Subject: Pallet lifter for low mobile robots

Hello,

We supply top modules to builders of mobile robots, who fit them to their own low autonomous vehicles. Several now want a pallet lifter: a module bolted to the vehicle's roof that drives under a half-size pallet, lifts it off one station and sets it down on another. We expect to sell 300 a year.

It must lift 200 kg through 40 mm, within 6 seconds each way, for 20 pallets an hour over two shifts. On a station the underside of the pallet's deck lies 195 mm above the vehicle's roof. We need 15 mm clear when driving under it and when carrying it away. The middle runner hangs 100 mm below the deck and reaches 100 mm to each side of the centre line; the side runners begin 255 mm out. Some pallets land on one side first. With the pallet supports taken off, the flat top must carry the same 200 kg, even if it all rests at the middle.

The vehicle brakes at 0.3 g, with the load's centre up to 500 mm above the deck. The load must stay up if power fails.

The roof has threads for four M8 screws on 444 × 280 mm. Leads for 48 V, signals, safety and an aerial come up through it. Stay within 920 mm length and 620 mm width over everything, 80 mm height without the pallet supports, and 50 kg complete. People at either end must be able to stop both lift and vehicle, to ISO 13850. The vehicle must know whether the lift is up, down or loaded, and needs its aerial connection at one end. Halls are dry; service is once a year.

The maker is a sheet-metal and machining shop. It will not buy moulds or dies, and its fitters have no time for shims. We aim to buy at about €3,000 each.

Regards

**Design reasoning**

## What the load does to a low platform

The moving platform with its pallet supports will weigh about 20 kg, so the drive lifts 220 kg × 9.81 = 2.16 kN. Three other cases shape the layout.

The whole payload at the middle of the flat top bends whatever carries the plate. A pallet landing on one side puts 1.96 kN on one support, outside the rollers below, and tries to tip the platform. Braking at 0.3 g with a high load shifts weight from one end to the other.

## Lifting 40 mm inside 80 mm

A scissor is the obvious choice. Even at the full 80 mm, its pivots stand only about 45 mm apart when lowered. With 450 mm arms, starting the lift takes 2.16 kN × 10 = 22 kN of horizontal force.

Four upright screws might just fit, but they need four nuts, four sets of bearings and a chain to keep them level. That works against the price.

I choose a slide with four ramps under four rollers of the lifting frame, pulled by one horizontal screw. The module is then 70 mm high. A slope of 1:3 asks 2.16 / 3 = 0.72 kN; I allow 0.13 kN more for friction in rollers and guides. The slide moves 120 mm.

## One motor, one screw

A 24 V, 90 W brushed motor at 3500 rpm drives a Tr16 × 4 screw through a 10:1 planetary head. The slide runs at 350 × 4 / 60 = 23.3 mm/s, and a stroke takes 5.1 s. A 1:4 slope would take 6.9 s. A 1:2 slope would need 1.21 kN, above the drive's 1.15 kN rating.

If the grease runs out and the nut runs on graphite at a friction of 0.16, the rated thrust needs 1150 N × 7 mm × tan(5.2° + 9.4°) = 2.1 Nm. The gearmotor gives 0.245 × 10 × 0.9 = 2.2 Nm. That is why the bronze nut has graphite plugs as well as a grease nipple for the yearly service.

A ball screw would run more easily, but it costs more and gives no help in holding the load. Without any screw friction the load turns the screw back with 720 N × 4 mm / 2π = 0.46 Nm. The spring-applied brake holds 0.1 × 10 = 1 Nm there.

Two 7201 angular-contact bearings take the thrust at the motor end, and a bronze bush guides the tail. Lifting pulls the screw in tension. The 920 mm length leaves room for motor, coupling and screw in one line, so no belt is needed.

## Keeping the platform down and straight

A load on the outer edge of one rail acts 247 mm from the centre, against ramps centred at 171 mm. It lifts the far side by 1962 × (247 − 171) / 342 = 436 N. Half the platform's weight takes off 98 N, which leaves about 180 N for one roller, with the load midway along the rail.

Each ramp therefore has a groove parallel to its slope, with a small return roller of the frame 0.3 mm below its roof. Acetal keepers and two steel hold-down plates in turn keep the slide on its tracks.

With the load's centre 650 mm above the guide rollers, braking shifts 589 N × 650 / 368 = 1.04 kN between the ends. The lighter end carries about 1.01 kN, so it is just about to lift. The return rollers cover this too.

Sliding columns could wedge and would need shimming. Instead, three rollers run in upright forks with 0.2 mm of play: one beside each beam for lengthwise forces, one at the rear for side forces. Each side fork carries 360 N of ramp thrust and 324 N of braking, before any yaw.

## Carrying the flat top and the pallet

The top is a tray of 2 mm steel on two 10 mm beams and two aluminium ties. Its skirt is 46 mm deep, so when raised it still reaches 4 mm below the rim's top.

A 30 × 15 mm S355 bar under the middle carries the central load. At its screw holes the stress is 981 N × 167 mm / 1012 mm³ = 162 MPa, and it sags 1.1 mm.

The pallet rests on two removable Z-shaped rails. Clearance at the station allows a height between 100 and 110 mm over the plate; rail and grip tape make 102.8 mm. The rails stand between the runners, with 8 mm to the side runners.

## Sheet, plate and bar for 300 a year

Walls, panels, tray and rails are laser-cut and bent; the rim stays flat. Both side walls are the same piece, turned round, with the large corners bent in small steps. Nothing needs a mould or die, and no shims are fitted.

The floor is aluminium, 6 mm thick with a 4 mm edge. In steel it would add 2.4 dm³ × 5.15 = 12 kg and break the 50 kg limit. Blocks and slide bars are aluminium for the same reason.

Hardness is kept for rolling surfaces. The tracks are ground wear steel. The ramps are C45, hardened along slope and groove, then ground from their own locating holes, so they need no matching at assembly.

## Power, stops and leads

The vehicle's leads rise through an edged opening and plug into three M12 sockets and one coaxial socket. A converter makes 24 V. A coaxial lead takes the aerial to the front panel.

Each end has a stop button with four opening contacts. Two sit in the vehicle's stop loops. Two cut the coils of the relays that feed motor and brake, so either button stops both machines.

Two lever switches report up and down. If one fails, polyurethane buffers 2 mm beyond the stroke stop the slide. A sensor in the plate sees 20 mm: it detects a load on the plate, or the middle runner as the plate rises towards it. It hangs on the bar, so the plate comes off without unplugging anything.

## Building and servicing it

Tracks go on the floor first, then the thrust block with its screw. The slide rolls in over the screw; nut, tail block, keepers and hold-downs follow. Electrics and motor come next.

The beams enter from the sides, so that the return rollers slip into their grooves. The forks are pushed over their rollers and pinned. Walls, plate, trims, rim and rails close the module. For greasing, the rails and plate come off and the lift is raised.

## Check against the request

- **200 kg through 40 mm:** met by calculation; 0.85 kN needed, 1.15 kN rated.
- **6 s each way:** met, 5.1 s.
- **20 pallets an hour:** the motor runs 40 × 5.1 = 204 s an hour, about 6%. Motor heat and nut wear are to be tested.
- **Station clearance:** met below, 22 mm against 15. Above, 17.8 mm leaves 2.8 mm for the give of springs, rails and pallet, so this stays open until the buyer states the springs' share. Rails up to 7 mm taller would still pass below.
- **Pallet runners:** met sideways, with 255 − 247 = 8 mm outside the rails and 120 − 100 = 20 mm inside; the height over the tape is open, as told below.
- **Landing on one side, and braking:** forces are worked out for a load midway along a rail. For a landing on a rail's end, the rails, return rollers and keepers have yet to be calculated; tipping and the tape's grip are to be tested. With the rails off, a steel box on the painted plate may grip at only 0.2, against the 0.3 that braking asks, so the plate has the same 0.8 mm grip tape in three strips, left open at the sensor, the holes and the rails' feet. Between the strips 89 mm of paint stays bare on each side, so a load's feet must reach onto the tape; the buyer has yet to say whether they do.
- **Load at the middle:** met for the bar at rest, 162 MPa against a yield of 355 MPa. Fatigue at its threaded holes isn't shown and must be calculated for two shifts a day. The bar lies 25.5 mm in front of the exact middle, beside the sensor, so the share that the 2 mm plate takes is to be tested.
- **Holding without power:** met, 1 Nm against 0.46 Nm.
- **Size:** met, 825 × 560 × 70.8 mm, including buttons, glands and the plate's tape.
- **Mass:** met, about 44 kg.
- **Roof screws, leads, signals and aerial:** met, with four 9 mm holes on 444 × 280 mm, an 80 × 50 mm opening, signals for up, down and load, and the aerial at the front.
- **ISO 13850:** two-channel stops at both ends; the complete function is to be tested with the vehicle.
- **Dry halls:** met; the 2.5 mm gap round the skirt is open to dust and water.
- **Yearly service:** interval to be tested.
- **€3,000:** not costed; parts and work must be priced for 300 a year. One motor and screw, repeated sheet parts and no moulds or dies serve it.

Some weak spots stay open. In a buffer stop under full central load, the platform drops 1.6 mm, the bar sags 1.1 mm and the beams up to 0.3 mm. That uses up the 3 mm between the sensor's shelf and the coupling, so they may touch; the shelf needs a slot over the coupling before release, and then a test. The tail block's two screws are highly loaded in the same buffer stop, by estimate 8 kN each. The proof load of an M5 screw in class 8.8 is only 8.2 kN, so larger screws must go in and be tested. The middle runner clears the plate by 2.8 mm, and the tape on it by 2 mm, less what pallet and rails bend; that bending is still to be calculated, and taller rails would make room for it. There is no lowering by hand. A hand caught between pallet and station would stay caught after a stop, so the screw needs a hand drive for both directions, usable from outside with a pallet on. It must turn the screw against the closed brake's 1 Nm, because a released brake could let the load sink onto the hand; its place has to be worked out, and it will add cost. This need is missed: the model still lacks the drive, and the module must not be released without it. The roof screws and the fuse are reached only with rails and plate off.

design.py (build123d, millimetres) builds the pieces and their assembly, and ends with product, the parts list, where each made piece names the folder of its shop programs. Its other words: bodies: what moves as one, the first standing still; joins: how the copies of a body hold; joints: a tree, each at 0 in the pose drawn; couples: gears, screws, belts and cables; followers: pushed along until they touch; order: each copy with the way it comes from, and how far; show: about six seconds of the product at work; stands: false if it is held, hung or bolted down; mounted: what a wall, door or bench holds; part_of: the larger machine; carries: the load of its use; yearly: how many are made in a year; spec: the ratings, loads, sizes and flows of such a product; drives: what moves each axis; tools: tool points with their payload; unit: two parts of one bought reducer or screw; harnesses: wires and cables with their ends, holds and runs, cut to length. Part 1 of 3:

FILE: design.py
"""Pallet lifter for the top of a mobile robot: 200 kg, 40 mm stroke, with two pallet rails.

X runs across, Y along, Z up from the underside. A gearmotor turns a lead screw, whose nut pulls a slide
with four ramps under four rollers of the lifting frame. A return roller in a groove of each ramp holds the frame down
and pulls it home. Three rollers in upright forks guide it, and a brake on the motor holds it.
The module rides on a vehicle: every steel screw and nut in metal takes medium threadlocker.
Lithium grease DIN 51825 KP2K-30 goes on the lead screw (5 g), and thinly on ramps, forks and hold-downs. At the yearly service,
with the plate off and the lift raised, the nut's nipple takes 2 g. Where the grease runs out sooner, the nut runs on its graphite.
"""
from math import atan, cos, degrees, hypot, radians, sin, tan

from build123d import *


# Threads: pitch, clearance hole, ISO 10642 head
PITCH = {3: 0.5, 4: 0.7, 5: 0.8, 6: 1.0, 8: 1.25}
CLEAR = {3: 3.4, 4: 4.5, 5: 5.5, 6: 6.6, 8: 9.0}
SINK = {d: 2.24 * d for d in PITCH}
# DIN 7991 heads hold the sheets: their diameter, and the countersink that leaves them flush. M4 takes 1.5 Nm, M5 3 Nm
LOW_HEAD = {4: 8, 5: 10}
LOW_SINK = {d: head + 0.6 for d, head in LOW_HEAD.items()}
M5_COUNTERBORE, M4_WASHER_BORE = 10, 10
LEAD_IN, EDGE = 0.5, 0.3
DRILL_POINT = 0.3  # of the diameter
SHEET, BEND_R = 2, 2
FOLD = SHEET + BEND_R
LAND = 0.6  # left under a countersink in sheet

# Housing
LENGTH, WIDTH, HEIGHT, CORNER_R = 780, 560, 70, 52
SIDE_X, END_Y = WIDTH / 2, LENGTH / 2
CORNER_X, CORNER_Y = SIDE_X - CORNER_R, END_Y - CORNER_R
RECESS_X, RECESS_DEPTH, RECESS_R = 97.5, 13, 2
PANEL_Y, PANEL_X = END_Y - RECESS_DEPTH, RECESS_X - 0.5
WALL_FOOT, WALL_TOP = 4, 66
RIM_TOP = WALL_TOP + SHEET
FLANGE, SIDE_FLANGE_Y, END_FLANGE_X = 20, 332, (122, 220)  # folded-in flanges of the walls
RELIEF_W, RELIEF_DEPTH = 2, 1  # bend reliefs as wide as the sheet is thick
CLINCH_HOLE = 5.4  # self-clinching nut M4
TRIM_H, TRIM_LIP, TRIM_WRAP, SEAM = 11, 2.5, 57, 0.3
TRIM_Z, NOTCH_WRAP = RIM_TOP - TRIM_H, TRIM_WRAP + degrees(SEAM / CORNER_R)
SIDE_SCREW_X, SIDE_SCREW_Y = 268, (-305, 0, 305)
END_SCREW, PANEL_SCREW = (169, 378), (70, 365)
BUTTON_Z, BUTTON_HOLE, BUTTON_TRAVEL = 35, 22.3, 4  # IEC 60947-5-1 D22 mounting hole
BUTTON_NOTCH_W, BUTTON_NOTCH_H, BUTTON_KEY_PLAY = 3.2, 24.1, 0.15  # its key notch
ACCESSORY, RIVET_NUT_D = [(x, BUTTON_Z + z) for x in (38, 78) for z in (-15, 15)], 9
GLAND_X, GLAND_Z, M16_HOLE = (141, 176), 25, 16.2  # M16 x 1.5 cable entries, EN 62444
AERIAL, SMA_HOLE, AERIAL_NOTCH = (-83, 13.5), 6.6, (-90, -76)  # SMA bulkhead, 1/4-36
SMA_FLAT, SOCKET_FLAT, FUSE_FLAT, FLAT_PLAY = 2.8, 7, 5.2, 0.1  # from the axis to the flat of each D-hole

# Floor
FLOOR_T = 6
FIELD = (2 * (SIDE_X - FLANGE - 1), 2 * (PANEL_Y - FLANGE - 1), 30)  # full thickness inside the walls' ledge
UNDERCUT, UNDERCUT_Y = 1, 222  # the edge is relieved over the carrier's corner covers
UNDERCUT_W, UNDERCUT_R = 18, 11
CARRIER_BOLTS = [(x, y) for x in (-222, 222) for y in (-140, 140)]  # M8
OPENING_AT, OPENING = (98, -19), (80, 50, 12)  # way in for the carrier's leads

# Lifting plate and rails
STROKE, PAYLOAD = 40, 200
DECK_W, DECK_L, SKIRT_GAP = 495, 655, 2.5
SKIRT, SKIRT_EAR = 46, 1.7  # depth of the folded skirt; ears close its corners
DECK_Z = HEIGHT - SHEET
TIE_Y, RAIL_SCREW_X, BEAM_X, CONE_Y = 235, 145, 184, 225
DECK_SCREWS = [(x, y) for x in (-BEAM_X, BEAM_X) for y in (-TIE_Y, 0, TIE_Y)]
RAIL_SCREWS = [(x, y) for x in (-RAIL_SCREW_X, RAIL_SCREW_X) for y in (-TIE_Y, TIE_Y)]
DECK_HOLES = RAIL_SCREWS + [(0, -CONE_Y), (0, CONE_Y)]
RIM_HOLE, DECK_HOLE = (round(LOW_SINK[d] - 2 * (SHEET - LAND), 1) for d in (4, 5))
WINDOW = (36, 21)  # the sensor sees a load on the plate, or the middle runner of a pallet on the rails, which hangs 100 under its deck
SENSOR, SENSOR_H, SENSOR_SCREW_X, SENSOR_THREAD = (34, 19), 17, 12, 7
SENSOR_SUNK, SEAL_T, SEAL_H = 0.3, 1.2, 4  # the window squeezes the sensor's rubber collar by a sixth, and keeps grit out
SENSOR_BAR_W, SENSOR_BAR_H, SENSOR_BAR_DEPTH = 30, 15, 12  # section, and depth of the holes in its ends
SENSOR_BAR_Y = -(WINDOW[1] + SENSOR_BAR_W) / 2
SHELF_X, SHELF_Y, TONGUE_X, TONGUE_W, TONGUE_END = 20, 4.5, -70, 7, 14
SHELF_SCREWS = [(s * SENSOR_SCREW_X, y) for y in (SENSOR_BAR_Y, 0) for s in (1, -1)]
RAIL_L, RAIL_T, RAIL_H, RAIL_LEAN, RAIL_CORNER = 655, 3, 102, 5, 5
RAIL_FOOT_X, RAIL_HEEL_X, RAIL_TOP_X = 120, 196, 247
TAPE, TAPE_X = (38, 649, 0.8), 226
TAPE_GAP, CONE_SEAT = 2, 30  # the plate's tape keeps clear of the rails' feet and the window, and is open under a centring cone

# Slide and ramps
SLOPE = 1 / 3
TRAVEL = STROKE / SLOPE
OVERRUN = 5.5  # room beyond each end; two buffers of 1100 N/mm stand 2 beyond it, and stop the running drive if a switch fails
ROLLER_D, ROLLER_STUD, WASHER_T = 19, 8, 1.6  # track roller KR19
RETURN_D, RETURN_STUD, RETURN_SHANK = 10, 5, 5  # miniature track roller CFS5
M4_WASHER_T = 0.8
TRACK, TRACK_R, TRACK_AT = (30, 670, 4), 3, (163, -11)
TRACK_SCREWS = [(-7, 126 * (k - 2.5)) for k in range(6)]
ROLLER_Z = FLOOR_T + TRACK[2] + ROLLER_D / 2
FOLLOWER_Y, FOLLOWER_Z = (-196, 172), 33
RETURN_Y, RETURN_Z, RETURN_PLAY = 24, 17, 0.3  # behind its follower, and just clear of the groove's roof
BAR_X, BAR_T, BAR_Z, BAR_H, BAR_Y = 155, 10, 11, 30, (-228, 322)
RAMP_X, RAMP_T = BAR_X + BAR_T, 12
RAMP_Y, RAMP_FOOT, RAMP_TOP, RAMP_NOTCH = (-8, 149), 11, 66, (106, 32)
RAMP_ZERO = FOLLOWER_Z - ROLLER_D / 2 * hypot(1, SLOPE)  # height of the slope under the lowered follower
ROOF_ZERO = RETURN_Z - RETURN_Y * SLOPE + (RETURN_D / 2 + RETURN_PLAY) * hypot(1, SLOPE)  # the same for the groove's roof
RETURN_W, RETURN_DEPTH, RETURN_R, RETURN_FILLET = 12, 7.5, 5.5, 1
RETURN_MOUTH = (RETURN_Y - RETURN_W / 2 - OVERRUN, 34)  # where the groove opens through the ramp's foot
RAMP_SCREW_Y, RAMP_DOWEL_Y, RAMP_HOLE_Z = (68, 86), (3, 98), 17.5
ROLLER_Y = [f + y for f in FOLLOWER_Y for y in (-22, 119)]
DOWEL, DOWEL_TIGHT, DOWEL_SLIP = 5, 4.98, 5.02
DOWEL_FLOAT = 0.5  # each way in a ramp's slot, which takes up the dowels' pitch and what the quench moves
DOWEL_EASY = 5.2  # in the pedestals: takes up 0.1 in the place of each of the floor's dowels
YOKE_Y, YOKE_T, YOKE_H, YOKE_LET_IN, YOKE_SCREW_Z = 190, 20, 40, 2, (20, 33.5)
YOKE_X, YOKE_THREAD, GROOVE_W = BAR_X + YOKE_LET_IN, 14, YOKE_T + 0.1
YOKE_STEP_X, YOKE_STEP_Z, YOKE_STEP_R = 110, 40, 9  # its ends pass under the hold-downs
# Every screw through acetal tightens on a steel sleeve, which is pressed into the plastic
SLEEVE_BORE, SLEEVE_D, SLEEVE_SEAT, SLEEVE_L = 4.3, 6, 5.97, 10
KEEPER_X, KEEPER_Y, KEEPER_W, KEEPER_L = 133, (-195, 30), 20, 30
KEEPER_CHIN, KEEPER_TOP, KEEPER_LAP, KEEPER_PLAY = 31, 45.8, 7, 0.2
KEEPER_SCREW_Y, KEEPER_SEAT, KEEPER_HEADROOM = 8, 24, 0.2  # less headroom than the lead nut's radial play of 0.25
KEEPER_CHEEK, KEEPER_LIP = BAR_X - KEEPER_X - KEEPER_PLAY, BAR_Z + BAR_H + KEEPER_HEADROOM - FLOOR_T
# The rear hold-downs stand behind the yoke's travel and reach forward over it: 30 of each bar stays under them at full lift
POST_X, POST_Y, POST_W, POST_L = 130, 227, 25, 40
POST_SCREWS = [(4.5, y) for y in (-12, 12)]
HOLD_DOWN_L, HOLD_DOWN_T, HOLD_DOWN_LAP, HOLD_DOWN_TIP = 110, 4, 8, 14
CAM_Y, CAM_Z, CAM_H, CAM_REACH, CAM_DROP = 60, 12, 20, 21, 8
CAM_L, CAM_FLAT, CAM_SCREW_Y, CAM_SCREW_Z, CAM_SEAT = 36, 6, 10, 25, SLEEVE_L

# Lifting frame and guides
BEAM_T, BEAM_L, BEAM_H, BEAM_THREAD = 10, 600, 26, 12
BEAM_SINK = 8  # leaves 0.7 under what a countersunk head reaches below the plate
LUG_Y, LUG_Z, LUG_WINDOW = (156, 292), 8, (236, 29, 56, 24)
TIE_W, TIE_H, TIE_SCREW_Y, TIE_THREAD = 35, 20, 9, 17
TIE_L, TIE_Z = 2 * BEAM_X - BEAM_T, DECK_Z - TIE_H / 2
TIE_RELIEF, TIE_RELIEF_R = (24, 11, 3.5), 8  # under each end, 1.7 clear of the rear ramps
# A fork beside each beam takes the ramps' thrust, braking and yaw, and one behind the rear tie takes side loads.
# That fixes the frame once in each way, and none of them can take a moment or wedge.
GUIDE_Y, GUIDE_Z, GUIDE_PLAY = -278, 22.5, 0.2
HANGER_W, HANGER_R, HANGER_SCREW_X = 80, 12, 30
HANGER_Y = TIE_Y + TIE_W / 2
FORK_T, FORK_GAP, FORK_H, FORK_BRIDGE = 12, 1.5, 60, 5
FORK_HALF, FORK_SCREW, FORK_DOWEL, FORK_TOE = 21, 30, 41, 50
FORK_SLOT, FORK_OUT = ROLLER_D + GUIDE_PLAY, FORK_GAP + FORK_T / 2
FORKS = [Location((s * (BEAM_X + BEAM_T / 2 + FORK_OUT), GUIDE_Y + GUIDE_PLAY / 2, FLOOR_T), (0, 0, -90 * s)) for s in (1, -1)]
FORKS += [Location((0, HANGER_Y + BEAM_T + FORK_OUT, FLOOR_T))]

# Drive
AXIS_Z, GEAR_RATIO, MOTOR_RPM, THRUST = 33, 10, 3500, 1150
SCREW_D, LEAD, SCREW_ROOT, GROOVE_TIP, FLANK = 16, 4, 11.5, 1.4, 15  # Tr16 x 4, ISO 2904
NUT_D, NUT_L, NUT_FLANGE, NUT_FLATS, NUT_SCREW_X = 28, 44, 12, 30, 19
NIPPLE_D, NIPPLE_THREAD, NIPPLE_HOLE, GREASE_WAY = 6, 5, 6, 2.5  # grease nipple DIN 71412 A, M6 x 1
NIPPLE_AT = (0, -NUT_FLATS / 2, NUT_FLANGE / 2)
YOKE_BORE = NUT_D + 1  # the nut finds its place on the screw before it is tightened
BEARING_BORE, BEARING_D, BEARING_W = 12, 32, 10  # 7201, ISO 15
THRUST_Y, THRUST_T, THRUST_BORE = 12.6, 25.4, 26
BEARING_SEAT = 2 * BEARING_W - 0.6  # the outer rings stand proud at their least width too, so the cap bears on them alone
SHOULDER_Y = THRUST_Y + BEARING_SEAT
BEARING_Y = SHOULDER_Y - 2 * BEARING_W
# Along the screw from its bearing shoulder: drive end, locknut thread, its relief, collar, run-out, thread, tail
DRIVE_END, LOCK_THREAD, LOCK_RELIEF, COLLAR_END, THREAD, TAIL_END = -44, -29, (-21, -19), 6, (14, 182), 206
END_D, LOCK_RELIEF_D, COLLAR_D, RUNOUT_D, TAIL_D = 10, 10.4, 17, 11.2, 9.96
KEY_W, KEY_L, KEY_DEPTH, KEY_AT = 3, 8, 1.8, -38.5  # DIN 6885 A
# The cap stays 3.5 under the sensor, and the coupling 3 under its shelf. The cap's screws take 1.5 Nm, crosswise.
CAP, CAP_BORE, CAP_THREAD, CAP_SCREWS = (56, 33, 6), 23, 10, [(x, z) for x in (-18, 18) for z in (-9, 9)]
TAIL_Y, TAIL_T, TAIL_BORE = 222, 16, 14
MOTOR_Y, BRACKET_T, MOTOR_PILOT, MOTOR_PCD = -54, 12, 32, 40  # face of a 52 mm planetary gearhead
PILOT_DEPTH, SHAFT_HOLE = 3.5, 22
MOTOR_SCREW_SEAT = 7  # the heads lie flush, out of the sensor bar's way
MOTOR_SCREWS = [(MOTOR_PCD / 2 * cos(radians(a)), MOTOR_PCD / 2 * sin(radians(a))) for a in range(45, 360, 90)]
MOTOR_D, GEARHEAD_L, MOTOR_L, BRAKE_D, BRAKE_L, ENCODER_L = 52, 58, 92, 26, 16, 10
MOTOR_BACK = MOTOR_Y - GEARHEAD_L - MOTOR_L
COUPLING_Y, HUB_L, COUPLING_GAP, SPIDER_L = -18.5, 11, 13, 10
BUFFER_X, BUFFER_L, BUFFER_THREAD = 33, 20, 12
FOOT_H, FOOT_L, FOOT_SCREW, FOOT_DOWEL, FOOT_R = 14.6, 28, 11, 21, 5.5
# Pedestals: front face, thickness, half width of the body, top above the axis, rows of foot screws.
# The tail block's row stands forward, as its buffers only tip it backward.
PEDESTALS = {"thrust": (THRUST_Y, THRUST_T, 41, 20, (6, THRUST_T - 6)), "tail": (TAIL_Y, TAIL_T, 41, 12, (6,)), "motor": (MOTOR_Y, BRACKET_T, 26, 23, (6,))}
DOWELLED = ("thrust", "tail")  # the motor is lined up on its coupling, and slides off it when two screws are out

# Electrics
SWITCH_PLATE, SWITCH_SLOT_X, SWITCH_SLOT_L = (72, 24, 5), 26, 10
SWITCH_T, SWITCH_HOLES = 10.3, [(-11.1, 5.15), (11.1, -5.15)]  # miniature basic switch, DIN 41635 A
LEVER_PIVOT, LEVER_ROLLER, LEVER_R = (-10, 10), (34, 5.5), 2.4
LEVER_PRESS, LEVER_BEYOND = 4.5, 2.6  # degrees until the switch trips, and what it allows after that
LEVER_DOWN = Vector(LEVER_PIVOT) + Vector(LEVER_ROLLER).rotate(Axis.Z, -LEVER_PRESS)
# At each end of the stroke a switch trips on the cam's flank, OVERTRAVEL below its crest
OVERTRAVEL, CAM_ANGLE = 1, atan(2 * CAM_DROP / (CAM_L - CAM_FLAT))
TRIP_Y = CAM_FLAT / 2 + LEVER_R * tan(CAM_ANGLE / 2) + OVERTRAVEL / tan(CAM_ANGLE)
SWITCH_X = -(RAMP_X + CAM_REACH - OVERTRAVEL + LEVER_R + LEVER_DOWN.Y)
SWITCH_Y = (CAM_Y + TRIP_Y + LEVER_DOWN.X, CAM_Y - TRAVEL - TRIP_Y + LEVER_DOWN.X)
CHASSIS_Z, CHASSIS_R = FLOOR_T + SHEET, 4
SOCKET_Y, SOCKET_WALL_X, SOCKET_WALL_TOP = -110, (32, 141), 62
CHASSIS = [(SOCKET_WALL_X[0], SOCKET_Y - FOLD), (SOCKET_WALL_X[0], -218), (-59, -218), (-59, -3), (-139, -3), (-139, -165),
           (-119, -175), (-119, -275), (-93, -275), (-93, -327), (119, -327), (119, -175), (SOCKET_WALL_X[1], -165), (SOCKET_WALL_X[1], SOCKET_Y - FOLD)]
CHASSIS_SCREWS = [(-130, -11), (-64, -315), (110, -315), (128, -152)]
# The M12 sockets face the floor's opening, staggered so that 15 stays free between straight plugs of 20
SOCKET_AT, COAX_AT = {"signal": (65, 26), "safety": (96.5, 42), "power": (128, 26)}, (42, 46)
FUSE_AT, FUSE_HOLE, MOUNT_H = (126, 51), 12.3, 4.5
GUARD, GUARD_AT, GUARD_TUNNEL = (30, 44, SLEEVE_L), (-111, -325), (8, 6.5)
GUARD_SCREWS = [(9, 16), (-9, -16)]
CONVERTER_AT, CONVERTER = (10, -293), (110, 62, 30)
CONVERTER_STUDS = [(x, y) for x in (-49, 49) for y in (-24, 24)]
BOARD_AT, BOARD, STANDOFF_L, STANDOFF_D = (-99, -92), (80, 140, 1.6), 10, 4.2
BOARD_HOLES = [(x, y) for x in (-35, 35) for y in (-65, 0, 65)]
# The nets on the board's sockets, from pin 1 on
PINS = {"J1": ["+24V", "GND"], "J2": ["M+", "M-"], "J3": ["+5V", "GND", "HALL_A", "HALL_B", "BRAKE+", "BRAKE-"],
        "J4": ["RAISE", "LOWER", "UP", "DOWN", "LOAD", "GND", "MIRROR_IN", "MIRROR_OUT",
               "STOP_A_IN", "STOP_A_OUT", "STOP_B_IN", "STOP_B_OUT", "ENABLE_A", "ENABLE_B", "GND", "GND"],
        "J5": ["COIL_A", "COIL_B", "DOWN_FEED", "UP_FEED", "DOWN_SWITCH", "UP_SWITCH",
               "ENABLE_B", "ENABLE_A", "STOP_B_OUT", "STOP_B_IN", "STOP_A_OUT", "STOP_A_IN"],
        "J6": ["+24V_AUX", "GND", "CARGO"]}
# A stop button's terminals, 11 and 12 to 41 and 42
STOP_TERMINALS = {f"{pole}{row}": (-15, 6 * pole - 15, -19 - 8 * row) for pole in (1, 2, 3, 4) for row in (1, 2)}

SIDE_SCREWS = [(s * SIDE_SCREW_X, y) for s in (1, -1) for y in SIDE_SCREW_Y]
END_SCREWS = [(s * END_SCREW[0], e * END_SCREW[1]) for s in (1, -1) for e in (-1, 1)]
END_SCREWS += [(s * PANEL_SCREW[0], e * PANEL_SCREW[1]) for e in (-1, 1) for s in (1, -1)]
TRACK_FIXINGS = [(s * (TRACK_AT[0] + x), TRACK_AT[1] + y) for s in (1, -1) for x, y in TRACK_SCREWS]
KEEPER_FIXINGS = [(s * KEEPER_X, y + e * KEEPER_SCREW_Y) for s in (1, -1) for y in KEEPER_Y for e in (-1, 1)]
POST_FIXINGS = [(s * (POST_X + x), POST_Y + y) for s in (1, -1) for x, y in POST_SCREWS]
GUARD_FIXINGS = [(GUARD_AT[0] + x, GUARD_AT[1] + y) for x, y in GUARD_SCREWS]
FORK_FIXINGS = [tuple((place * Pos(s * FORK_SCREW, 0)).position)[:2] for place in FORKS for s in (1, -1)]
FORK_DOWELS = [tuple((place * Pos(s * FORK_DOWEL, 0)).position)[:2] for place in FORKS for s in (1, -1)]
SWITCH_FIXINGS = [(SWITCH_X, y + e * SWITCH_SLOT_X) for y in SWITCH_Y for e in (-1, 1)]
FOOT_FIXINGS = [(s * (half + FOOT_SCREW), y + row) for y, _, half, _, rows in PEDESTALS.values() for row in rows for s in (1, -1)]
FOOT_DOWELS = [(s * (half + FOOT_DOWEL), y + t / 2) for y, t, half, _, _ in map(PEDESTALS.get, DOWELLED) for s in (1, -1)]

UP, DOWN, RIGHT, LEFT, REAR, FRONT = (0, 0, 1), (0, 0, -1), (1, 0, 0), (-1, 0, 0), (0, 1, 0), (0, -1, 0)
STANDING = (Align.CENTER, Align.CENTER, Align.MIN)


# ---------------------------------------------------------------- features used throughout

def facing(way, x, y, z):
    """A place whose Z points that way."""
    return Plane((x, y, z), x_dir=REAR if way[0] else RIGHT, z_dir=way).location


def on_side(side, x=0, y=0, z=0):
    """A place on the right (1), or turned half round on the left (-1)."""
    return Location((side * x, y, z), (0, 0, 0 if side > 0 else 180))


def span(x0, x1, y0, y1, mode=Mode.ADD):
    """A rectangle between limits, in the open sketch."""
    with Locations(((x0 + x1) / 2, (y0 + y1) / 2)):
        Rectangle(abs(x1 - x0), abs(y1 - y0), mode=mode)


def profile(plane, corners, radii=None):
    """A closed outline; radii rounds the corners that it numbers."""
    with BuildSketch(plane) as sketch:
        with BuildLine():
            Polyline(*corners, close=True)
        make_face()
        for k, r in (radii or {}).items():
            fillet(sketch.vertices().sort_by_distance((*corners[k], 0))[0], r)
    return sketch.sketch


def turned(*corners):
    """Revolves (radius, z) corners about Z, in the open part."""
    revolve(profile(Plane.XZ, corners), Axis.Z)


def hexagon(across_flats, z0, z1, mode=Mode.ADD):
    with BuildSketch(Plane.XY.offset(z0)) as sketch:
        RegularPolygon(across_flats / 2, 6, major_radius=False)
    extrude(sketch.sketch, z1 - z0, mode=mode)


def tapped(d, depth):
    """A blind thread at the open locations, drilled three pitches deeper."""
    Hole(d / 2, depth)
    Hole((d - PITCH[d]) / 2, depth + 3 * PITCH[d])


def keyed_hole(d, flat):
    """A D-hole, with its flat toward -X."""
    with BuildSketch() as sketch:
        Circle(d / 2)
        span(-d, -flat, -d, d, Mode.SUBTRACT)
    return sketch.sketch


def thread_flat(flat, z0, z1):
    """The flat along a mounting thread that its D-hole holds, in the open part."""
    with BuildSketch(Plane.XY.offset(z0)) as sketch:
        span(-2 * flat, FLAT_PLAY - flat, -flat, flat)
    extrude(sketch.sketch, z1 - z0, mode=Mode.SUBTRACT)


def button_hole():
    """A stop button's hole, with the key notch toward +Y."""
    with BuildSketch() as sketch:
        Circle(BUTTON_HOLE / 2)
        span(-BUTTON_NOTCH_W / 2, BUTTON_NOTCH_W / 2, 0, BUTTON_NOTCH_H - BUTTON_HOLE / 2)
    return sketch.sketch


def sleeve_seat(depth):
    """A reamed seat with its lead-in, at the open locations."""
    CounterSinkHole(SLEEVE_SEAT / 2, SLEEVE_SEAT / 2 + EDGE, depth, 90)


def flange_section(plane, wall, edge, way):
    """A flange folded inward from the wall's outer face, at its upper (way 1) or lower (-1) edge."""
    inner, root = edge - way * SHEET, edge - way * (FOLD + RELIEF_DEPTH)
    corners = [(wall, root), (wall, edge), (wall - FLANGE, edge), (wall - FLANGE, inner), (wall - SHEET, inner), (wall - SHEET, root)]
    return profile(plane, corners, {1: FOLD, 4: BEND_R})


def rims(part, radius):
    """The round edges of that radius."""
    return part.edges().filter_by(GeomType.CIRCLE).filter_by(lambda e: abs(e.radius - radius) < 1e-4)


# ---------------------------------------------------------------- housing

def plan():
    """The housing from above, with the recess in each end."""
    with BuildSketch() as sketch:
        RectangleRounded(WIDTH, LENGTH, CORNER_R)
        with PolarLocations(END_Y - RECESS_DEPTH / 2, 2, 90):
            Trapezoid(2 * (RECESS_X + RECESS_DEPTH), RECESS_DEPTH, 45, rotation=90, mode=Mode.SUBTRACT)
        fillet(sketch.vertices().filter_by(lambda v: abs(v.X) < END_FLANGE_X[0]), RECESS_R)
    return sketch.sketch


def side_band(outer, inner, wrap):
    """A band along the right side, between two corner radii, that runs on round both corners by wrap degrees."""
    reach = 2 * CORNER_R
    x, y = CORNER_X + reach * cos(radians(wrap)), CORNER_Y + reach * sin(radians(wrap))
    with BuildSketch() as sketch:
        RectangleRounded(2 * (CORNER_X + outer), 2 * (CORNER_Y + outer), outer)
        RectangleRounded(2 * (CORNER_X + inner), 2 * (CORNER_Y + inner), inner, mode=Mode.SUBTRACT)
        Polygon((CORNER_X, CORNER_Y), (CORNER_X, -CORNER_Y), (x, -y), (WIDTH, -y), (WIDTH, y), (x, y), align=None, mode=Mode.INTERSECT)
    return sketch.sketch


def undercut_outline():
    """The relief under the rear end's edge."""
    x, y = SIDE_X - UNDERCUT_W, END_Y - UNDERCUT_W
    corners = [(WIDTH, UNDERCUT_Y), (x, UNDERCUT_Y), (x, y), (-x, y), (-x, UNDERCUT_Y), (-WIDTH, UNDERCUT_Y), (-WIDTH, LENGTH), (WIDTH, LENGTH)]
    return profile(Plane.XY, corners, {1: UNDERCUT_R, 2: CORNER_R - UNDERCUT_W, 3: CORNER_R - UNDERCUT_W, 4: UNDERCUT_R})


def make_floor():
    with BuildPart() as part:
        extrude(plan(), WALL_FOOT)
        with BuildSketch():
            RectangleRounded(*FIELD)
        extrude(amount=FLOOR_T)
        for angle in (0, 180):
            extrude(undercut_outline().rotate(Axis.Z, angle), UNDERCUT, dir=UP, mode=Mode.SUBTRACT)
        with BuildSketch():
            with Locations(OPENING_AT):
                RectangleRounded(*OPENING)
            for points, d in ((CARRIER_BOLTS, CLEAR[8]), (FOOT_FIXINGS + FORK_FIXINGS + POST_FIXINGS, 5), (FOOT_DOWELS + FORK_DOWELS, DOWEL_TIGHT),
                              (TRACK_FIXINGS + KEEPER_FIXINGS + SWITCH_FIXINGS + CHASSIS_SCREWS + GUARD_FIXINGS, 4)):
                with Locations(*points):
                    Circle(d / 2)
        extrude(amount=FLOOR_T, mode=Mode.SUBTRACT)
        with Locations(*[facing(DOWN, x, y, underside(x, y)) for x, y in SIDE_SCREWS + END_SCREWS]):
            CounterSinkHole(CLEAR[4] / 2, LOW_SINK[4] / 2, FLOOR_T, 90)
    return part.part


def underside(x, y):
    """Height of the floor's underside at a wall screw."""
    return UNDERCUT if abs(y) > UNDERCUT_Y and abs(x) > RECESS_X else 0


def make_side_wall():
    """One strip from recess to recess, step-bent round two corners. The left wall is the same piece, turned half round."""
    mouth, lean, mitre = RECESS_X + RECESS_DEPTH, SHEET * sin(radians(45)), SHEET * tan(radians(22.5))
    half = [(SIDE_X, 0), (SIDE_X, END_Y), (mouth, END_Y), (RECESS_X, PANEL_Y), (RECESS_X + lean, PANEL_Y - lean),
            (mouth + mitre, END_Y - SHEET), (SIDE_X - SHEET, END_Y - SHEET), (SIDE_X - SHEET, 0)]
    root = FOLD + RELIEF_DEPTH
    with BuildPart() as part:
        extrude(profile(Plane.XY.offset(WALL_FOOT), half, {1: CORNER_R, 2: FOLD, 5: BEND_R, 6: CORNER_R - SHEET}), WALL_TOP - WALL_FOOT, dir=UP)
        extrude(Pos(0, 0, TRIM_Z) * side_band(CORNER_R + 1, CORNER_R - FOLD, NOTCH_WRAP), TRIM_H, mode=Mode.SUBTRACT)
        for side_edge, end_edge, way in ((TRIM_Z, WALL_TOP, 1), (WALL_FOOT, WALL_FOOT, -1)):
            with BuildSketch(Plane.YZ.offset(SIDE_X)):
                span(0, SIDE_FLANGE_Y + RELIEF_W, side_edge, side_edge - way * root)
            extrude(amount=-SHEET, mode=Mode.SUBTRACT)
            extrude(flange_section(Plane.XZ, SIDE_X, side_edge, way), SIDE_FLANGE_Y, dir=REAR)
            with BuildSketch(Plane.XZ.offset(-END_Y)):
                span(END_FLANGE_X[0] - RELIEF_W, END_FLANGE_X[1] + RELIEF_W, end_edge, end_edge - way * root)
            extrude(amount=SHEET, mode=Mode.SUBTRACT)
            extrude(flange_section(Plane.YZ.offset(END_FLANGE_X[0]), END_Y, end_edge, way), END_FLANGE_X[1] - END_FLANGE_X[0], dir=RIGHT)
        mirror(about=Plane.XZ)
        with Locations(*[(x, y) for x, y in SIDE_SCREWS + END_SCREWS if x > RECESS_X]):
            Hole(CLINCH_HOLE / 2, HEIGHT)
        with Locations(*[facing(FRONT, x, -END_Y, GLAND_Z) for x in GLAND_X]):
            Hole(M16_HOLE / 2, SHEET)
    return part.part


def make_rear_panel():
    """The channel at the back of a recess; its outer face lies on XZ and looks toward -Y."""
    corners = [(FLANGE, WALL_FOOT), (0, WALL_FOOT), (0, WALL_TOP), (FLANGE, WALL_TOP), (FLANGE, WALL_TOP - SHEET),
               (SHEET, WALL_TOP - SHEET), (SHEET, WALL_FOOT + SHEET), (FLANGE, WALL_FOOT + SHEET)]
    with BuildPart() as part:
        extrude(profile(Plane.YZ, corners, {1: FOLD, 2: FOLD, 5: BEND_R, 6: BEND_R}), PANEL_X, both=True)
        with Locations(*[(s * PANEL_SCREW[0], PANEL_Y - PANEL_SCREW[1]) for s in (1, -1)]):
            Hole(CLINCH_HOLE / 2, HEIGHT)
        extrude(facing(FRONT, 0, 0, BUTTON_Z) * button_hole(), SHEET, dir=REAR, mode=Mode.SUBTRACT)
        with Locations(*[facing(FRONT, x, 0, z) for x, z in ACCESSORY]):
            Hole(RIVET_NUT_D / 2, SHEET)
    return part.part


def make_front_panel():
    """The same channel with the aerial's hole; a notch in the flange keeps that hole in shape."""
    with BuildPart() as part:
        add(make_rear_panel())
        extrude(facing(FRONT, AERIAL[0], 0, AERIAL[1]) * keyed_hole(SMA_HOLE, SMA_FLAT), SHEET, dir=REAR, mode=Mode.SUBTRACT)
        with BuildSketch(Plane.XY.offset(WALL_FOOT)):
            span(*AERIAL_NOTCH, 0, FLANGE)
        extrude(amount=FOLD, mode=Mode.SUBTRACT)
    return part.part


def make_trim():
    """The bright edge of a side. The rim lies in its rebate."""
    with BuildPart() as part:
        extrude(side_band(CORNER_R, CORNER_R - FLANGE, TRIM_WRAP), TRIM_H - SHEET)
        extrude(side_band(CORNER_R, CORNER_R - TRIM_LIP, TRIM_WRAP), TRIM_H)
        with Locations(*[(SIDE_SCREW_X, y) for y in SIDE_SCREW_Y]):
            Hole(CLEAR[5] / 2)
    return part.part


def rim_outline():
    with BuildSketch() as sketch:
        add(plan())
        with PolarLocations(0, 2):
            add(side_band(CORNER_R + 1, CORNER_R - TRIM_LIP - SEAM, NOTCH_WRAP), mode=Mode.SUBTRACT)
        RectangleRounded(DECK_W + 2 * (FOLD + SKIRT_GAP), DECK_L + 2 * (FOLD + SKIRT_GAP), 2, mode=Mode.SUBTRACT)
    return sketch.sketch


def make_rim():
    with BuildPart() as part:
        extrude(rim_outline(), SHEET)
        with Locations(*[(x, y, SHEET) for x, y in SIDE_SCREWS + END_SCREWS]):
            CounterSinkHole(RIM_HOLE / 2, LOW_SINK[4] / 2, SHEET, 90)
    return part.part


# ---------------------------------------------------------------- platform

def make_lifting_plate():
    """A tray, open side down, whose four flanges are the skirt. Its underside lies on XY."""
    with BuildPart() as part:
        with BuildSketch():
            Rectangle(DECK_W, DECK_L)
            RectangleRounded(*WINDOW, 1, mode=Mode.SUBTRACT)
        extrude(amount=SHEET)
        for plane, across, edge, length in ((Plane.XZ, Plane.YZ, DECK_W / 2, DECK_L), (Plane.YZ, Plane.XZ, DECK_L / 2, DECK_W)):
            root, knee = edge - RELIEF_DEPTH, -BEND_R - RELIEF_DEPTH
            for s in (1, -1):
                bend = [(root, SHEET), (edge + FOLD, SHEET), (edge + FOLD, knee), (edge + BEND_R, knee), (edge + BEND_R, 0), (root, 0)]
                extrude(profile(plane, [(s * u, z) for u, z in bend], {1: FOLD, 4: BEND_R}), length / 2, both=True)
                with BuildSketch(across.offset(s * (edge + BEND_R))):
                    span(-length / 2 - SKIRT_EAR, length / 2 + SKIRT_EAR, knee, SHEET - SKIRT)
                extrude(amount=s * SHEET)
        with Locations(*[(x, y, SHEET) for x, y in DECK_SCREWS]):
            CounterSinkHole(DECK_HOLE / 2, LOW_SINK[5] / 2, SHEET, 90)
        with Locations(*DECK_HOLES):
            Hole(CLEAR[6] / 2, SHEET)
    return part.part


def make_sensor_bar():
    """Carries the middle of the plate with the whole payload on it, and the sensor, so that the plate lifts off without a lead"""
    with BuildPart() as part:
        with BuildSketch(Plane.YZ):
            Rectangle(SENSOR_BAR_W, SENSOR_BAR_H)
        extrude(amount=TIE_L / 2, both=True)
        with GridLocations(2 * SENSOR_SCREW_X, 0, 2, 1):
            Hole(1.5)
        with Locations(*[facing((s, 0, 0), s * TIE_L / 2, 0, 0) for s in (1, -1)]):
            CounterSinkHole(DOWEL_EASY / 2, DOWEL_EASY / 2 + LEAD_IN, SENSOR_BAR_DEPTH, 90)
            with Locations(facing(DOWN, 0, 0, -SENSOR_BAR_DEPTH)):
                Cone(DOWEL_EASY / 2, 0, DRILL_POINT * DOWEL_EASY, align=STANDING, mode=Mode.SUBTRACT)
            with GridLocations(2 * TIE_SCREW_Y, 0, 2, 1):
                tapped(5, SENSOR_BAR_DEPTH)
    return part.part


def make_sensor_bracket():
    """A shelf under the sensor bar; the lead is tied to its tongue"""
    with BuildPart() as part:
        with BuildSketch() as sketch:
            span(-SHELF_X, SHELF_X, SENSOR_BAR_Y - SHELF_Y, SHELF_Y)
            span(TONGUE_X, 0, -TONGUE_W / 2, TONGUE_W / 2)
            span(TONGUE_X, TONGUE_X + 4, -TONGUE_END / 2, TONGUE_END / 2)
            fillet(sketch.vertices(), 0.4)
            with Locations(*SHELF_SCREWS):
                Circle(CLEAR[3] / 2, mode=Mode.SUBTRACT)
        extrude(amount=SHEET)
    return part.part


def make_rail():
    """A Z with a leaning web; its heel lies on Y."""
    lean, mitre = tan(radians(RAIL_LEAN)), RAIL_T * tan(radians(90 - RAIL_LEAN) / 2)
    toe, tip, neck = RAIL_FOOT_X - RAIL_HEEL_X, RAIL_TOP_X - RAIL_HEEL_X, (RAIL_H - RAIL_T) * lean
    corners = [(toe, 0), (0, 0), (neck, RAIL_H - RAIL_T), (tip, RAIL_H - RAIL_T), (tip, RAIL_H), (neck - mitre, RAIL_H), (-mitre, RAIL_T), (toe, RAIL_T)]
    with BuildPart() as part:
        extrude(profile(Plane.XZ, corners, {1: 2 * RAIL_T, 2: RAIL_T, 5: 2 * RAIL_T, 6: RAIL_T}), RAIL_L / 2, both=True)
        fillet(part.edges().filter_by(Axis.Z), RAIL_CORNER)
        with Locations(*[(RAIL_SCREW_X - RAIL_HEEL_X, y) for y in (-TIE_Y, TIE_Y)]):
            Hole(CLEAR[6] / 2, RAIL_T)
    return part.part


def make_grip_tape():
    with BuildPart() as part:
        with BuildSketch():
            RectangleRounded(*TAPE[:2], 3)
        extrude(amount=TAPE[2])
    return part.part


def make_middle_tape():
    """Covers the plate between the rails' feet, for loads on the flat top."""
    with BuildPart() as part:
        with BuildSketch():
            RectangleRounded(2 * (RAIL_FOOT_X - TAPE_GAP), TAPE[1], 3)
            RectangleRounded(WINDOW[0] + 2 * TAPE_GAP, WINDOW[1] + 2 * TAPE_GAP, 3, mode=Mode.SUBTRACT)
            with Locations((0, -CONE_Y), (0, CONE_Y)):
                Circle(CONE_SEAT / 2, mode=Mode.SUBTRACT)
        extrude(amount=TAPE[2])
    return part.part


def beam_outline(plane):
    end, under = BEAM_L / 2, DECK_Z - BEAM_H
    half = [(LUG_Y[0] - 12, under), (LUG_Y[0], LUG_Z), (LUG_Y[1], LUG_Z), (end, under), (end, DECK_Z)]
    radii = dict(enumerate((10, 5, 5, 10, 2, 2, 10, 5, 5, 10)))
    with BuildSketch(plane) as sketch:
        add(profile(Plane.XY, half + [(-y, z) for y, z in reversed(half)], radii))
        with Locations(*[(e * LUG_WINDOW[0], LUG_WINDOW[1]) for e in (1, -1)]):
            SlotOverall(*LUG_WINDOW[2:], mode=Mode.SUBTRACT)
    return sketch.sketch


BEAM_TIE_HOLES = [(e * TIE_Y + k * TIE_SCREW_Y, TIE_Z) for e in (-1, 1) for k in (-1, 1)]
BEAM_BAR_DOWEL = (SENSOR_BAR_Y, DECK_Z - SENSOR_BAR_H / 2)
BEAM_BAR_HOLES = [(SENSOR_BAR_Y + k * TIE_SCREW_Y, BEAM_BAR_DOWEL[1]) for k in (-1, 1)]
BEAM_STUD_HOLES = [(y, FOLLOWER_Z) for y in FOLLOWER_Y]
BEAM_RETURN_HOLES = [(y + RETURN_Y, RETURN_Z) for y in FOLLOWER_Y]


def make_beam():
    """The right beam carries the plate; on its lugs, followers and return rollers point inward and a guide roller outward"""
    with BuildPart() as part:
        extrude(beam_outline(Plane.YZ), BEAM_T / 2, both=True)
        for points, d in ((BEAM_BAR_HOLES, CLEAR[5]), (BEAM_RETURN_HOLES, RETURN_STUD)):
            with Locations(*[facing(RIGHT, 0, y, z) for y, z in points]):
                Hole(d / 2)
        for points, d, s in ((BEAM_STUD_HOLES, ROLLER_STUD, -1), ([BEAM_BAR_DOWEL], DOWEL_TIGHT, -1), ([(GUIDE_Y, GUIDE_Z)], ROLLER_STUD, 1)):
            with Locations(*[facing((s, 0, 0), s * BEAM_T / 2, y, z) for y, z in points]):
                CounterSinkHole(d / 2, d / 2 + LEAD_IN, BEAM_T, 90)
        with Locations(*[facing(RIGHT, BEAM_T / 2, y, z) for y, z in BEAM_TIE_HOLES]):
            CounterSinkHole(CLEAR[6] / 2, SINK[6] / 2, BEAM_T, 90)
        with Locations(*[(0, y, DECK_Z) for y in (-TIE_Y, 0, TIE_Y)]):
            tapped(5, BEAM_THREAD)
            CounterSinkHole(2.5, BEAM_SINK / 2, 2, 90)
    return part.part


def make_left_beam():
    with BuildPart() as part:
        mirror(make_beam(), Plane.YZ)
    return part.part


def make_tie():
    """Joins the beams, and has the threads for the rails, a centring cone and the guide hanger"""
    with BuildPart() as part:
        with BuildSketch(Plane.YZ):
            Rectangle(TIE_W, TIE_H)
        extrude(amount=TIE_L / 2, both=True)
        with BuildSketch(Plane.XY.offset(-TIE_H / 2)):
            with Locations(*[(s * TIE_L / 2, TIE_W / 2) for s in (1, -1)]):
                RectangleRounded(2 * TIE_RELIEF[0], 2 * TIE_RELIEF[1], TIE_RELIEF_R)
        extrude(amount=TIE_RELIEF[2], mode=Mode.SUBTRACT)
        with GridLocations(2 * RAIL_SCREW_X, 0, 2, 1):
            Hole(3)
        with Locations((0, CONE_Y - TIE_Y)):
            Hole(3)
        with Locations(*[facing((s, 0, 0), s * TIE_L / 2, k * TIE_SCREW_Y, 0) for s in (1, -1) for k in (1, -1)]):
            tapped(6, TIE_THREAD)
        with Locations(*[facing(REAR, s * HANGER_SCREW_X, TIE_W / 2, 0) for s in (1, -1)]):
            tapped(6, TIE_THREAD)
    return part.part


def hanger_outline(plane):
    side = [(HANGER_R, GUIDE_Z - HANGER_R), (HANGER_W / 2, DECK_Z - TIE_H), (HANGER_W / 2, DECK_Z - LEAD_IN)]
    return profile(plane, side + [(-x, z) for x, z in reversed(side)], dict.fromkeys(range(6), 5))


def make_guide_hanger():
    """Hangs from the rear tie, with the roller that takes side loads. Its front face lies on XZ"""
    with BuildPart() as part:
        extrude(hanger_outline(Plane.XZ), BEAM_T, dir=REAR)
        with Locations(facing(REAR, 0, BEAM_T, GUIDE_Z)):
            CounterSinkHole(ROLLER_STUD / 2, ROLLER_STUD / 2 + LEAD_IN, BEAM_T, 90)
        with Locations(*[facing(REAR, s * HANGER_SCREW_X, BEAM_T, TIE_Z) for s in (1, -1)]):
            CounterSinkHole(CLEAR[6] / 2, SINK[6] / 2, BEAM_T, 90)
    return part.part


def fork_outline(plane, stock=0):
    """stock is left on the sole and in the slot."""
    side = [(FORK_TOE, -stock), (FORK_TOE, FOOT_H), (FORK_HALF, FOOT_H), (FORK_HALF, FORK_H)]
    with BuildSketch(plane) as sketch:
        add(profile(Plane.XY, side + [(-x, z) for x, z in reversed(side)], {1: 2, 2: 4, 3: 4, 4: 4, 5: 4, 6: 2}))
        with Locations((0, FORK_BRIDGE + FORK_SLOT / 2 + FORK_H / 2)):
            SlotCenterToCenter(FORK_H, FORK_SLOT - 2 * stock, rotation=90, mode=Mode.SUBTRACT)
    return sketch.sketch


def make_guide_fork():
    """An upright track for a guide roller, which enters from -Y. It is dowelled and screwed to the floor from above"""
    with BuildPart() as part:
        extrude(fork_outline(Plane.XZ), FORK_T / 2, both=True)
        front = part.faces().sort_by(Axis.Y)[0]
        chamfer([e for e in front.edges() if abs(e.center().X) < FORK_SLOT / 2 + EDGE and e.center().Z > EDGE], LEAD_IN)
        with Locations((0, 0, FOOT_H)):
            with GridLocations(2 * FORK_SCREW, 0, 2, 1):
                Hole(CLEAR[5] / 2, FOOT_H)
            with GridLocations(2 * FORK_DOWEL, 0, 2, 1):
                CounterSinkHole(DOWEL_EASY / 2, DOWEL_EASY / 2 + LEAD_IN, FOOT_H, 90)
    return part.part


# ---------------------------------------------------------------- slide

def make_track():
    with BuildPart() as part:
        with BuildSketch():
            RectangleRounded(*TRACK[:2], TRACK_R)
        extrude(amount=TRACK[2])
        with Locations(*[(x, y, TRACK[2]) for x, y in TRACK_SCREWS]):
            CounterSinkHole(CLEAR[4] / 2, SINK[4] / 2, TRACK[2], 90)
    return part.part


def ramp_outline(plane, stock=0):
    (low, high), (notch_y, notch_z), zero = RAMP_Y, RAMP_NOTCH, RAMP_ZERO + stock
    corners = [(low, RAMP_FOOT), (notch_y, RAMP_FOOT), (notch_y, notch_z), (high, notch_z), (high, RAMP_TOP),
               ((RAMP_TOP - zero) / SLOPE, RAMP_TOP), (low, zero + low * SLOPE)]
    return profile(plane, corners, {0: 1, 1: 2, 2: 10, 3: 2, 4: 1})


def return_groove(plane):
    """Parallel to the slope; it runs out through the ramp's foot and its high end."""
    (start, mouth), end, below = RETURN_MOUTH, RAMP_Y[1] + RETURN_W, RAMP_FOOT - RETURN_W
    sill = ROOF_ZERO - RETURN_W * hypot(1, SLOPE)
    corners = [(start, below), (mouth, below), (mouth, sill + mouth * SLOPE), (end, sill + end * SLOPE),
               (end, ROOF_ZERO + end * SLOPE), (start, ROOF_ZERO + start * SLOPE)]
    return profile(plane, corners, {5: RETURN_R})


def dowel_slot(plane, stock=0):
    """Lies along the line through a ramp's dowels, so that the second one only sets the slope."""
    with BuildSketch(plane) as sketch:
        with Locations((RAMP_DOWEL_Y[1], RAMP_HOLE_Z)):
            SlotCenterToCenter(2 * DOWEL_FLOAT, DOWEL_SLIP - 2 * stock)
    return sketch.sketch


def make_ramp():
    """A hardened wedge for the right side, with the return roller's groove in its outer face; the notch under its high end is room for a slide roller.
    A hole and a slot locate it; they are ground after hardening, and the slope is ground from them."""
    with BuildPart() as groove:
        extrude(return_groove(Plane.YZ.offset(RAMP_T / 2)), RETURN_DEPTH, dir=LEFT)
        fillet(groove.edges().group_by(Axis.X)[0], RETURN_FILLET)
    with BuildPart() as part:
        extrude(ramp_outline(Plane.YZ), RAMP_T / 2, both=True)
        add(groove.part, mode=Mode.SUBTRACT)
        extrude(dowel_slot(Plane.YZ), RAMP_T / 2, both=True, mode=Mode.SUBTRACT)
        with Locations(facing(RIGHT, 0, RAMP_DOWEL_Y[0], RAMP_HOLE_Z)):
            Hole(DOWEL_SLIP / 2)
        chamfer([edge for side in part.faces().filter_by(Axis.X) for edge in side.inner_wires().edges()], LEAD_IN)
        with Locations(*[facing(RIGHT, 0, y, RAMP_HOLE_Z) for y in RAMP_SCREW_Y]):
            Hole(3)
    return part.part


def make_left_ramp():
    with BuildPart() as part:
        mirror(make_ramp(), Plane.YZ)
    return part.part


BAR_SCREW_Y = [f + y for f in FOLLOWER_Y for y in RAMP_SCREW_Y]
BAR_DOWEL_Y = [f + y for f in FOLLOWER_Y for y in RAMP_DOWEL_Y]


def make_right_slide_bar():
    """Its inner face lies on YZ. A groove across it takes the yoke's pull."""
    with BuildPart() as part:
        with BuildSketch(Plane.YZ):
            span(*BAR_Y, BAR_Z, BAR_Z + BAR_H)
        extrude(amount=BAR_T)
        with BuildSketch(Plane.YZ):
            span(YOKE_Y - GROOVE_W / 2, YOKE_Y + GROOVE_W / 2, BAR_Z, BAR_Z + BAR_H)
        extrude(amount=YOKE_LET_IN, mode=Mode.SUBTRACT)
        chamfer(part.edges().filter_by(Axis.Z).group_by(Axis.X)[0].sort_by(Axis.Y)[1:3], LEAD_IN)
        for ys, z, d in ((ROLLER_Y, ROLLER_Z, ROLLER_STUD), (BAR_DOWEL_Y, RAMP_HOLE_Z, DOWEL_TIGHT), (BAR_SCREW_Y, RAMP_HOLE_Z, CLEAR[6])):
            with Locations(*[facing(RIGHT, BAR_T, y, z) for y in ys]):
                CounterSinkHole(d / 2, d / 2 + LEAD_IN, BAR_T, 90)
        with Locations(*[facing(RIGHT, BAR_T, YOKE_Y, z) for z in YOKE_SCREW_Z]):
            CounterSinkHole(CLEAR[5] / 2, SINK[5] / 2, BAR_T, 90)
    return part.part


def make_left_slide_bar():
    """The mirrored bar, with two threads for the switch cam."""
    with BuildPart() as part:
        mirror(make_right_slide_bar(), Plane.YZ)
        with Locations(*[facing(LEFT, -BAR_T, CAM_Y + e * CAM_SCREW_Y, CAM_SCREW_Z) for e in (1, -1)]):
            Hole(2, BAR_T)
    return part.part


def make_yoke():
    step = YOKE_STEP_Z - AXIS_Z
    side = [(YOKE_X, -YOKE_H / 2), (YOKE_X, step), (YOKE_STEP_X, step), (YOKE_STEP_X, YOKE_H / 2)]
    with BuildPart() as part:
        extrude(profile(Plane.XZ, side + [(-x, z) for x, z in reversed(side)], {2: YOKE_STEP_R, 5: YOKE_STEP_R}), YOKE_T / 2, both=True)
        with Locations(facing(REAR, 0, YOKE_T / 2, 0)):
            CounterSinkHole(YOKE_BORE / 2, YOKE_BORE / 2 + LEAD_IN, YOKE_T, 90)
            with GridLocations(2 * NUT_SCREW_X, 0, 2, 1):
                Hole(2.5, YOKE_T)
        with Locations(*[facing((s, 0, 0), s * YOKE_X, 0, z - AXIS_Z) for s in (1, -1) for z in YOKE_SCREW_Z]):
            tapped(5, YOKE_THREAD)
    return part.part


def keeper_outline(plane):
    """Stands inboard of the slide bar, reaches over the roller nuts, and bears on the bar's side and top."""
    half, chin, top = KEEPER_W / 2, KEEPER_CHIN - FLOOR_T, KEEPER_TOP - FLOOR_T
    cheek, lip = KEEPER_CHEEK, KEEPER_LIP
    corners = [(-half, 0), (half, 0), (half, chin), (cheek, chin), (cheek, lip), (cheek + KEEPER_LAP, lip), (cheek + KEEPER_LAP, top), (-half, top)]
    return profile(plane, corners, {2: 6.5, 6: 2, 7: 2})


def make_keeper():
    with BuildPart() as part:
        extrude(keeper_outline(Plane.XZ), KEEPER_L / 2, both=True)
        with Locations(*[(0, e * KEEPER_SCREW_Y, KEEPER_TOP - FLOOR_T) for e in (1, -1)]):
            Hole(M4_WASHER_BORE / 2, KEEPER_TOP - FLOOR_T - KEEPER_SEAT)
        with Locations(*[facing(DOWN, 0, e * KEEPER_SCREW_Y, 0) for e in (1, -1)]):
            sleeve_seat(KEEPER_SEAT)
    return part.part

def make_hold_down_post():
    """Its height sets the slide bar's headroom."""
    with BuildPart() as part:
        with BuildSketch():
            Rectangle(POST_W, POST_L)
        extrude(amount=KEEPER_LIP)
        with Locations(*[(x, y, KEEPER_LIP) for x, y in POST_SCREWS]):
            CounterSinkHole(CLEAR[5] / 2, CLEAR[5] / 2 + LEAD_IN, KEEPER_LIP, 90)
    return part.part


def hold_down_outline():
    edge = BAR_X + HOLD_DOWN_LAP - POST_X
    half = [(edge, HOLD_DOWN_L / 2), (edge - HOLD_DOWN_TIP, HOLD_DOWN_L / 2), (-POST_W / 2, POST_L / 2)]
    return profile(Plane.XY, half + [(x, -y) for x, y in reversed(half)], dict.fromkeys(range(6), 3))


def make_hold_down_plate():
    """Lies over a slide bar beside the rear return roller, all through the stroke, and takes the pull of a tipping load."""
    with BuildPart() as part:
        extrude(hold_down_outline(), HOLD_DOWN_T, dir=UP)
        with Locations(*[(x, y, HOLD_DOWN_T) for x, y in POST_SCREWS]):
            CounterSinkHole(CLEAR[5] / 2, LOW_HEAD[5] / 2, HOLD_DOWN_T, 90)
    return part.part


def cam_outline():
    shoulder = CAM_REACH - CAM_DROP
    return profile(Plane.XY, [(0, -CAM_L / 2), (shoulder, -CAM_L / 2), (CAM_REACH, -CAM_FLAT / 2), (CAM_REACH, CAM_FLAT / 2), (shoulder, CAM_L / 2), (0, CAM_L / 2)])


def make_switch_cam():
    """Passes across the switches' levers, so that an overrun spares them."""
    with BuildPart() as part:
        extrude(cam_outline(), CAM_H)
        with Locations(*[facing(RIGHT, CAM_REACH, e * CAM_SCREW_Y, CAM_SCREW_Z - CAM_Z) for e in (1, -1)]):
            Hole(M4_WASHER_BORE / 2, CAM_REACH - CAM_SEAT)
            with Locations((0, 0, CAM_SEAT - CAM_REACH)):
                sleeve_seat(CAM_SEAT)
    return part.part


# ---------------------------------------------------------------- drive

def thread_turn(tip_r, mouth_r):
    """One turn of a trapezoidal groove that is GROOVE_TIP wide at tip_r and opens toward mouth_r."""
    wide = GROOVE_TIP / 2 + abs(mouth_r - tip_r) * tan(radians(FLANK))
    with BuildPart() as turn:
        with BuildLine() as path:
            Helix(LEAD, LEAD, tip_r)
        sweep(profile(Plane.XZ, [(tip_r, -GROOVE_TIP / 2), (mouth_r, -wide), (mouth_r, wide), (tip_r, GROOVE_TIP / 2)]), path.line, is_frenet=True)
    return turn.part


def screw_steps():
    """(diameter, z) corners of the lead screw's blank."""
    c, cone = LEAD_IN, (SCREW_D - RUNOUT_D) / 2
    return [(END_D - 2 * c, DRIVE_END), (END_D, DRIVE_END + c), (END_D, LOCK_THREAD), (BEARING_BORE, LOCK_THREAD + (BEARING_BORE - END_D) / 2),
            (BEARING_BORE, LOCK_RELIEF[0]), (LOCK_RELIEF_D, LOCK_RELIEF[0]), (LOCK_RELIEF_D, LOCK_RELIEF[1]), (BEARING_BORE, LOCK_RELIEF[1]),
            (BEARING_BORE, 0), (COLLAR_D, 0), (COLLAR_D, COLLAR_END), (RUNOUT_D, COLLAR_END), (RUNOUT_D, THREAD[0]), (SCREW_D, THREAD[0]),
            (SCREW_D, THREAD[1] - cone), (RUNOUT_D, THREAD[1]), (TAIL_D, THREAD[1]), (TAIL_D, TAIL_END - c), (TAIL_D - 2 * c, TAIL_END)]


def make_lead_screw():
    """Tr16 x 4, right-handed, with an M12 x 1 locknut thread. Its bearing shoulder lies on XY."""
    groove = thread_turn(SCREW_ROOT / 2, SCREW_D / 2 + 0.3)
    with BuildPart() as part:
        turned((0, DRIVE_END), *[(d / 2, z) for d, z in screw_steps()], (0, TAIL_END))
        with BuildSketch(Plane.XZ.offset(END_D / 2)):
            with Locations((0, KEY_AT)):
                SlotOverall(KEY_L, KEY_W, rotation=90)
        extrude(amount=-KEY_DEPTH, mode=Mode.SUBTRACT)
        with Locations(*[(0, 0, z) for z in range(THREAD[0] - LEAD // 2, THREAD[1], LEAD)]):
            add(groove, clean=False, mode=Mode.SUBTRACT)
    return part.part


def pedestal_outline(name, plane):
    _, _, half, top, _ = PEDESTALS[name]
    base = FLOOR_T - AXIS_Z
    side = [(half + FOOT_L, base), (half + FOOT_L, base + FOOT_H), (half, base + FOOT_H), (half, top)]
    return profile(plane, side + [(-x, z) for x, z in reversed(side)], {1: 2, 2: FOOT_R, 3: 4, 4: 4, 5: FOOT_R, 6: 2})


def pedestal(name):
    """A block on two feet, in the open part. Its front face lies on XZ, the screw's axis on Y."""
    _, thick, half, _, rows = PEDESTALS[name]
    extrude(pedestal_outline(name, Plane.XZ), thick, dir=REAR)
    with Locations(*[(s * (half + FOOT_SCREW), y) for s in (1, -1) for y in rows]):
        Hole(CLEAR[5] / 2)
    if name in DOWELLED:
        with Locations(*[(s * (half + FOOT_DOWEL), thick / 2, FLOOR_T - AXIS_Z + FOOT_H) for s in (1, -1)]):
            CounterSinkHole(DOWEL_EASY / 2, DOWEL_EASY / 2 + LEAD_IN, FOOT_H, 90)


def make_thrust_block():
    with BuildPart() as part:
        pedestal("thrust")
        with Locations(Plane.XZ):
            Hole(THRUST_BORE / 2)
            CounterSinkHole(BEARING_D / 2, BEARING_D / 2 + LEAD_IN, BEARING_SEAT, 90)  # H7 for two 7201
            with Locations(*CAP_SCREWS):
                tapped(4, CAP_THREAD)
        with Locations(*[facing(REAR, s * BUFFER_X, THRUST_T, 0) for s in (1, -1)]):
            tapped(4, BUFFER_THREAD)
    return part.part


def make_tail_block():
    with BuildPart() as part:
        pedestal("tail")
        with Locations(Plane.XZ):
            CounterSinkHole(TAIL_BORE / 2, TAIL_BORE / 2 + LEAD_IN, TAIL_T, 90)  # H7 for an ISO 2795 bush
            with GridLocations(2 * BUFFER_X, 0, 2, 1):
                Hole(2)
    return part.part


def make_motor_bracket():
    with BuildPart() as part:
        pedestal("motor")
        with Locations(Plane.XZ):
            Hole(SHAFT_HOLE / 2)
            Hole(MOTOR_PILOT / 2, PILOT_DEPTH)
        with Locations(facing(REAR, 0, BRACKET_T, 0)), Locations(*MOTOR_SCREWS):
            CounterBoreHole(CLEAR[5] / 2, M5_COUNTERBORE / 2, BRACKET_T - MOTOR_SCREW_SEAT)
        chamfer(rims(part, MOTOR_PILOT / 2).sort_by(Axis.Y)[0], EDGE)
    return part.part


def make_bearing_cap():
    with BuildPart() as part:
        with BuildSketch():
            RectangleRounded(*CAP[:2], 5)
            Circle(CAP_BORE / 2, mode=Mode.SUBTRACT)
            with Locations(*CAP_SCREWS):
                Circle(CLEAR[4] / 2, mode=Mode.SUBTRACT)
        extrude(amount=CAP[2])
    return part.part


# ---------------------------------------------------------------- electrics

def switch_plate_outline():
    with BuildSketch() as sketch:
        RectangleRounded(*SWITCH_PLATE[:2], 4)
        with GridLocations(2 * SWITCH_SLOT_X, 0, 2, 1):
            SlotOverall(SWITCH_SLOT_L, CLEAR[4], rotation=90, mode=Mode.SUBTRACT)
    return sketch.sketch


def make_switch_plate():
    """Its slots move the switch toward the cam, which sets the end of the stroke."""
    with BuildPart() as part:
        extrude(switch_plate_outline(), SWITCH_PLATE[2])
        with Locations(*SWITCH_HOLES):
            Hole(1.5)
    return part.part


STANDOFFS = [(BOARD_AT[0] + x, BOARD_AT[1] + y) for x, y in BOARD_HOLES]
STUDS = [(CONVERTER_AT[0] + x, CONVERTER_AT[1] + y) for x, y in CONVERTER_STUDS]
SOCKET_HOLES = [*[(*at, M16_HOLE, SOCKET_FLAT) for at in SOCKET_AT.values()], (*COAX_AT, SMA_HOLE, SMA_FLAT), (*FUSE_AT, FUSE_HOLE, FUSE_FLAT)]


def chassis_outline():
    with BuildSketch() as sketch:
        add(profile(Plane.XY, CHASSIS, dict.fromkeys(range(1, len(CHASSIS) - 1), CHASSIS_R)))
        for points, d in ((CHASSIS_SCREWS, CLEAR[4]), (STANDOFFS, STANDOFF_D), (STUDS, 4)):
            with Locations(*points):
                Circle(d / 2, mode=Mode.SUBTRACT)
    return sketch.sketch
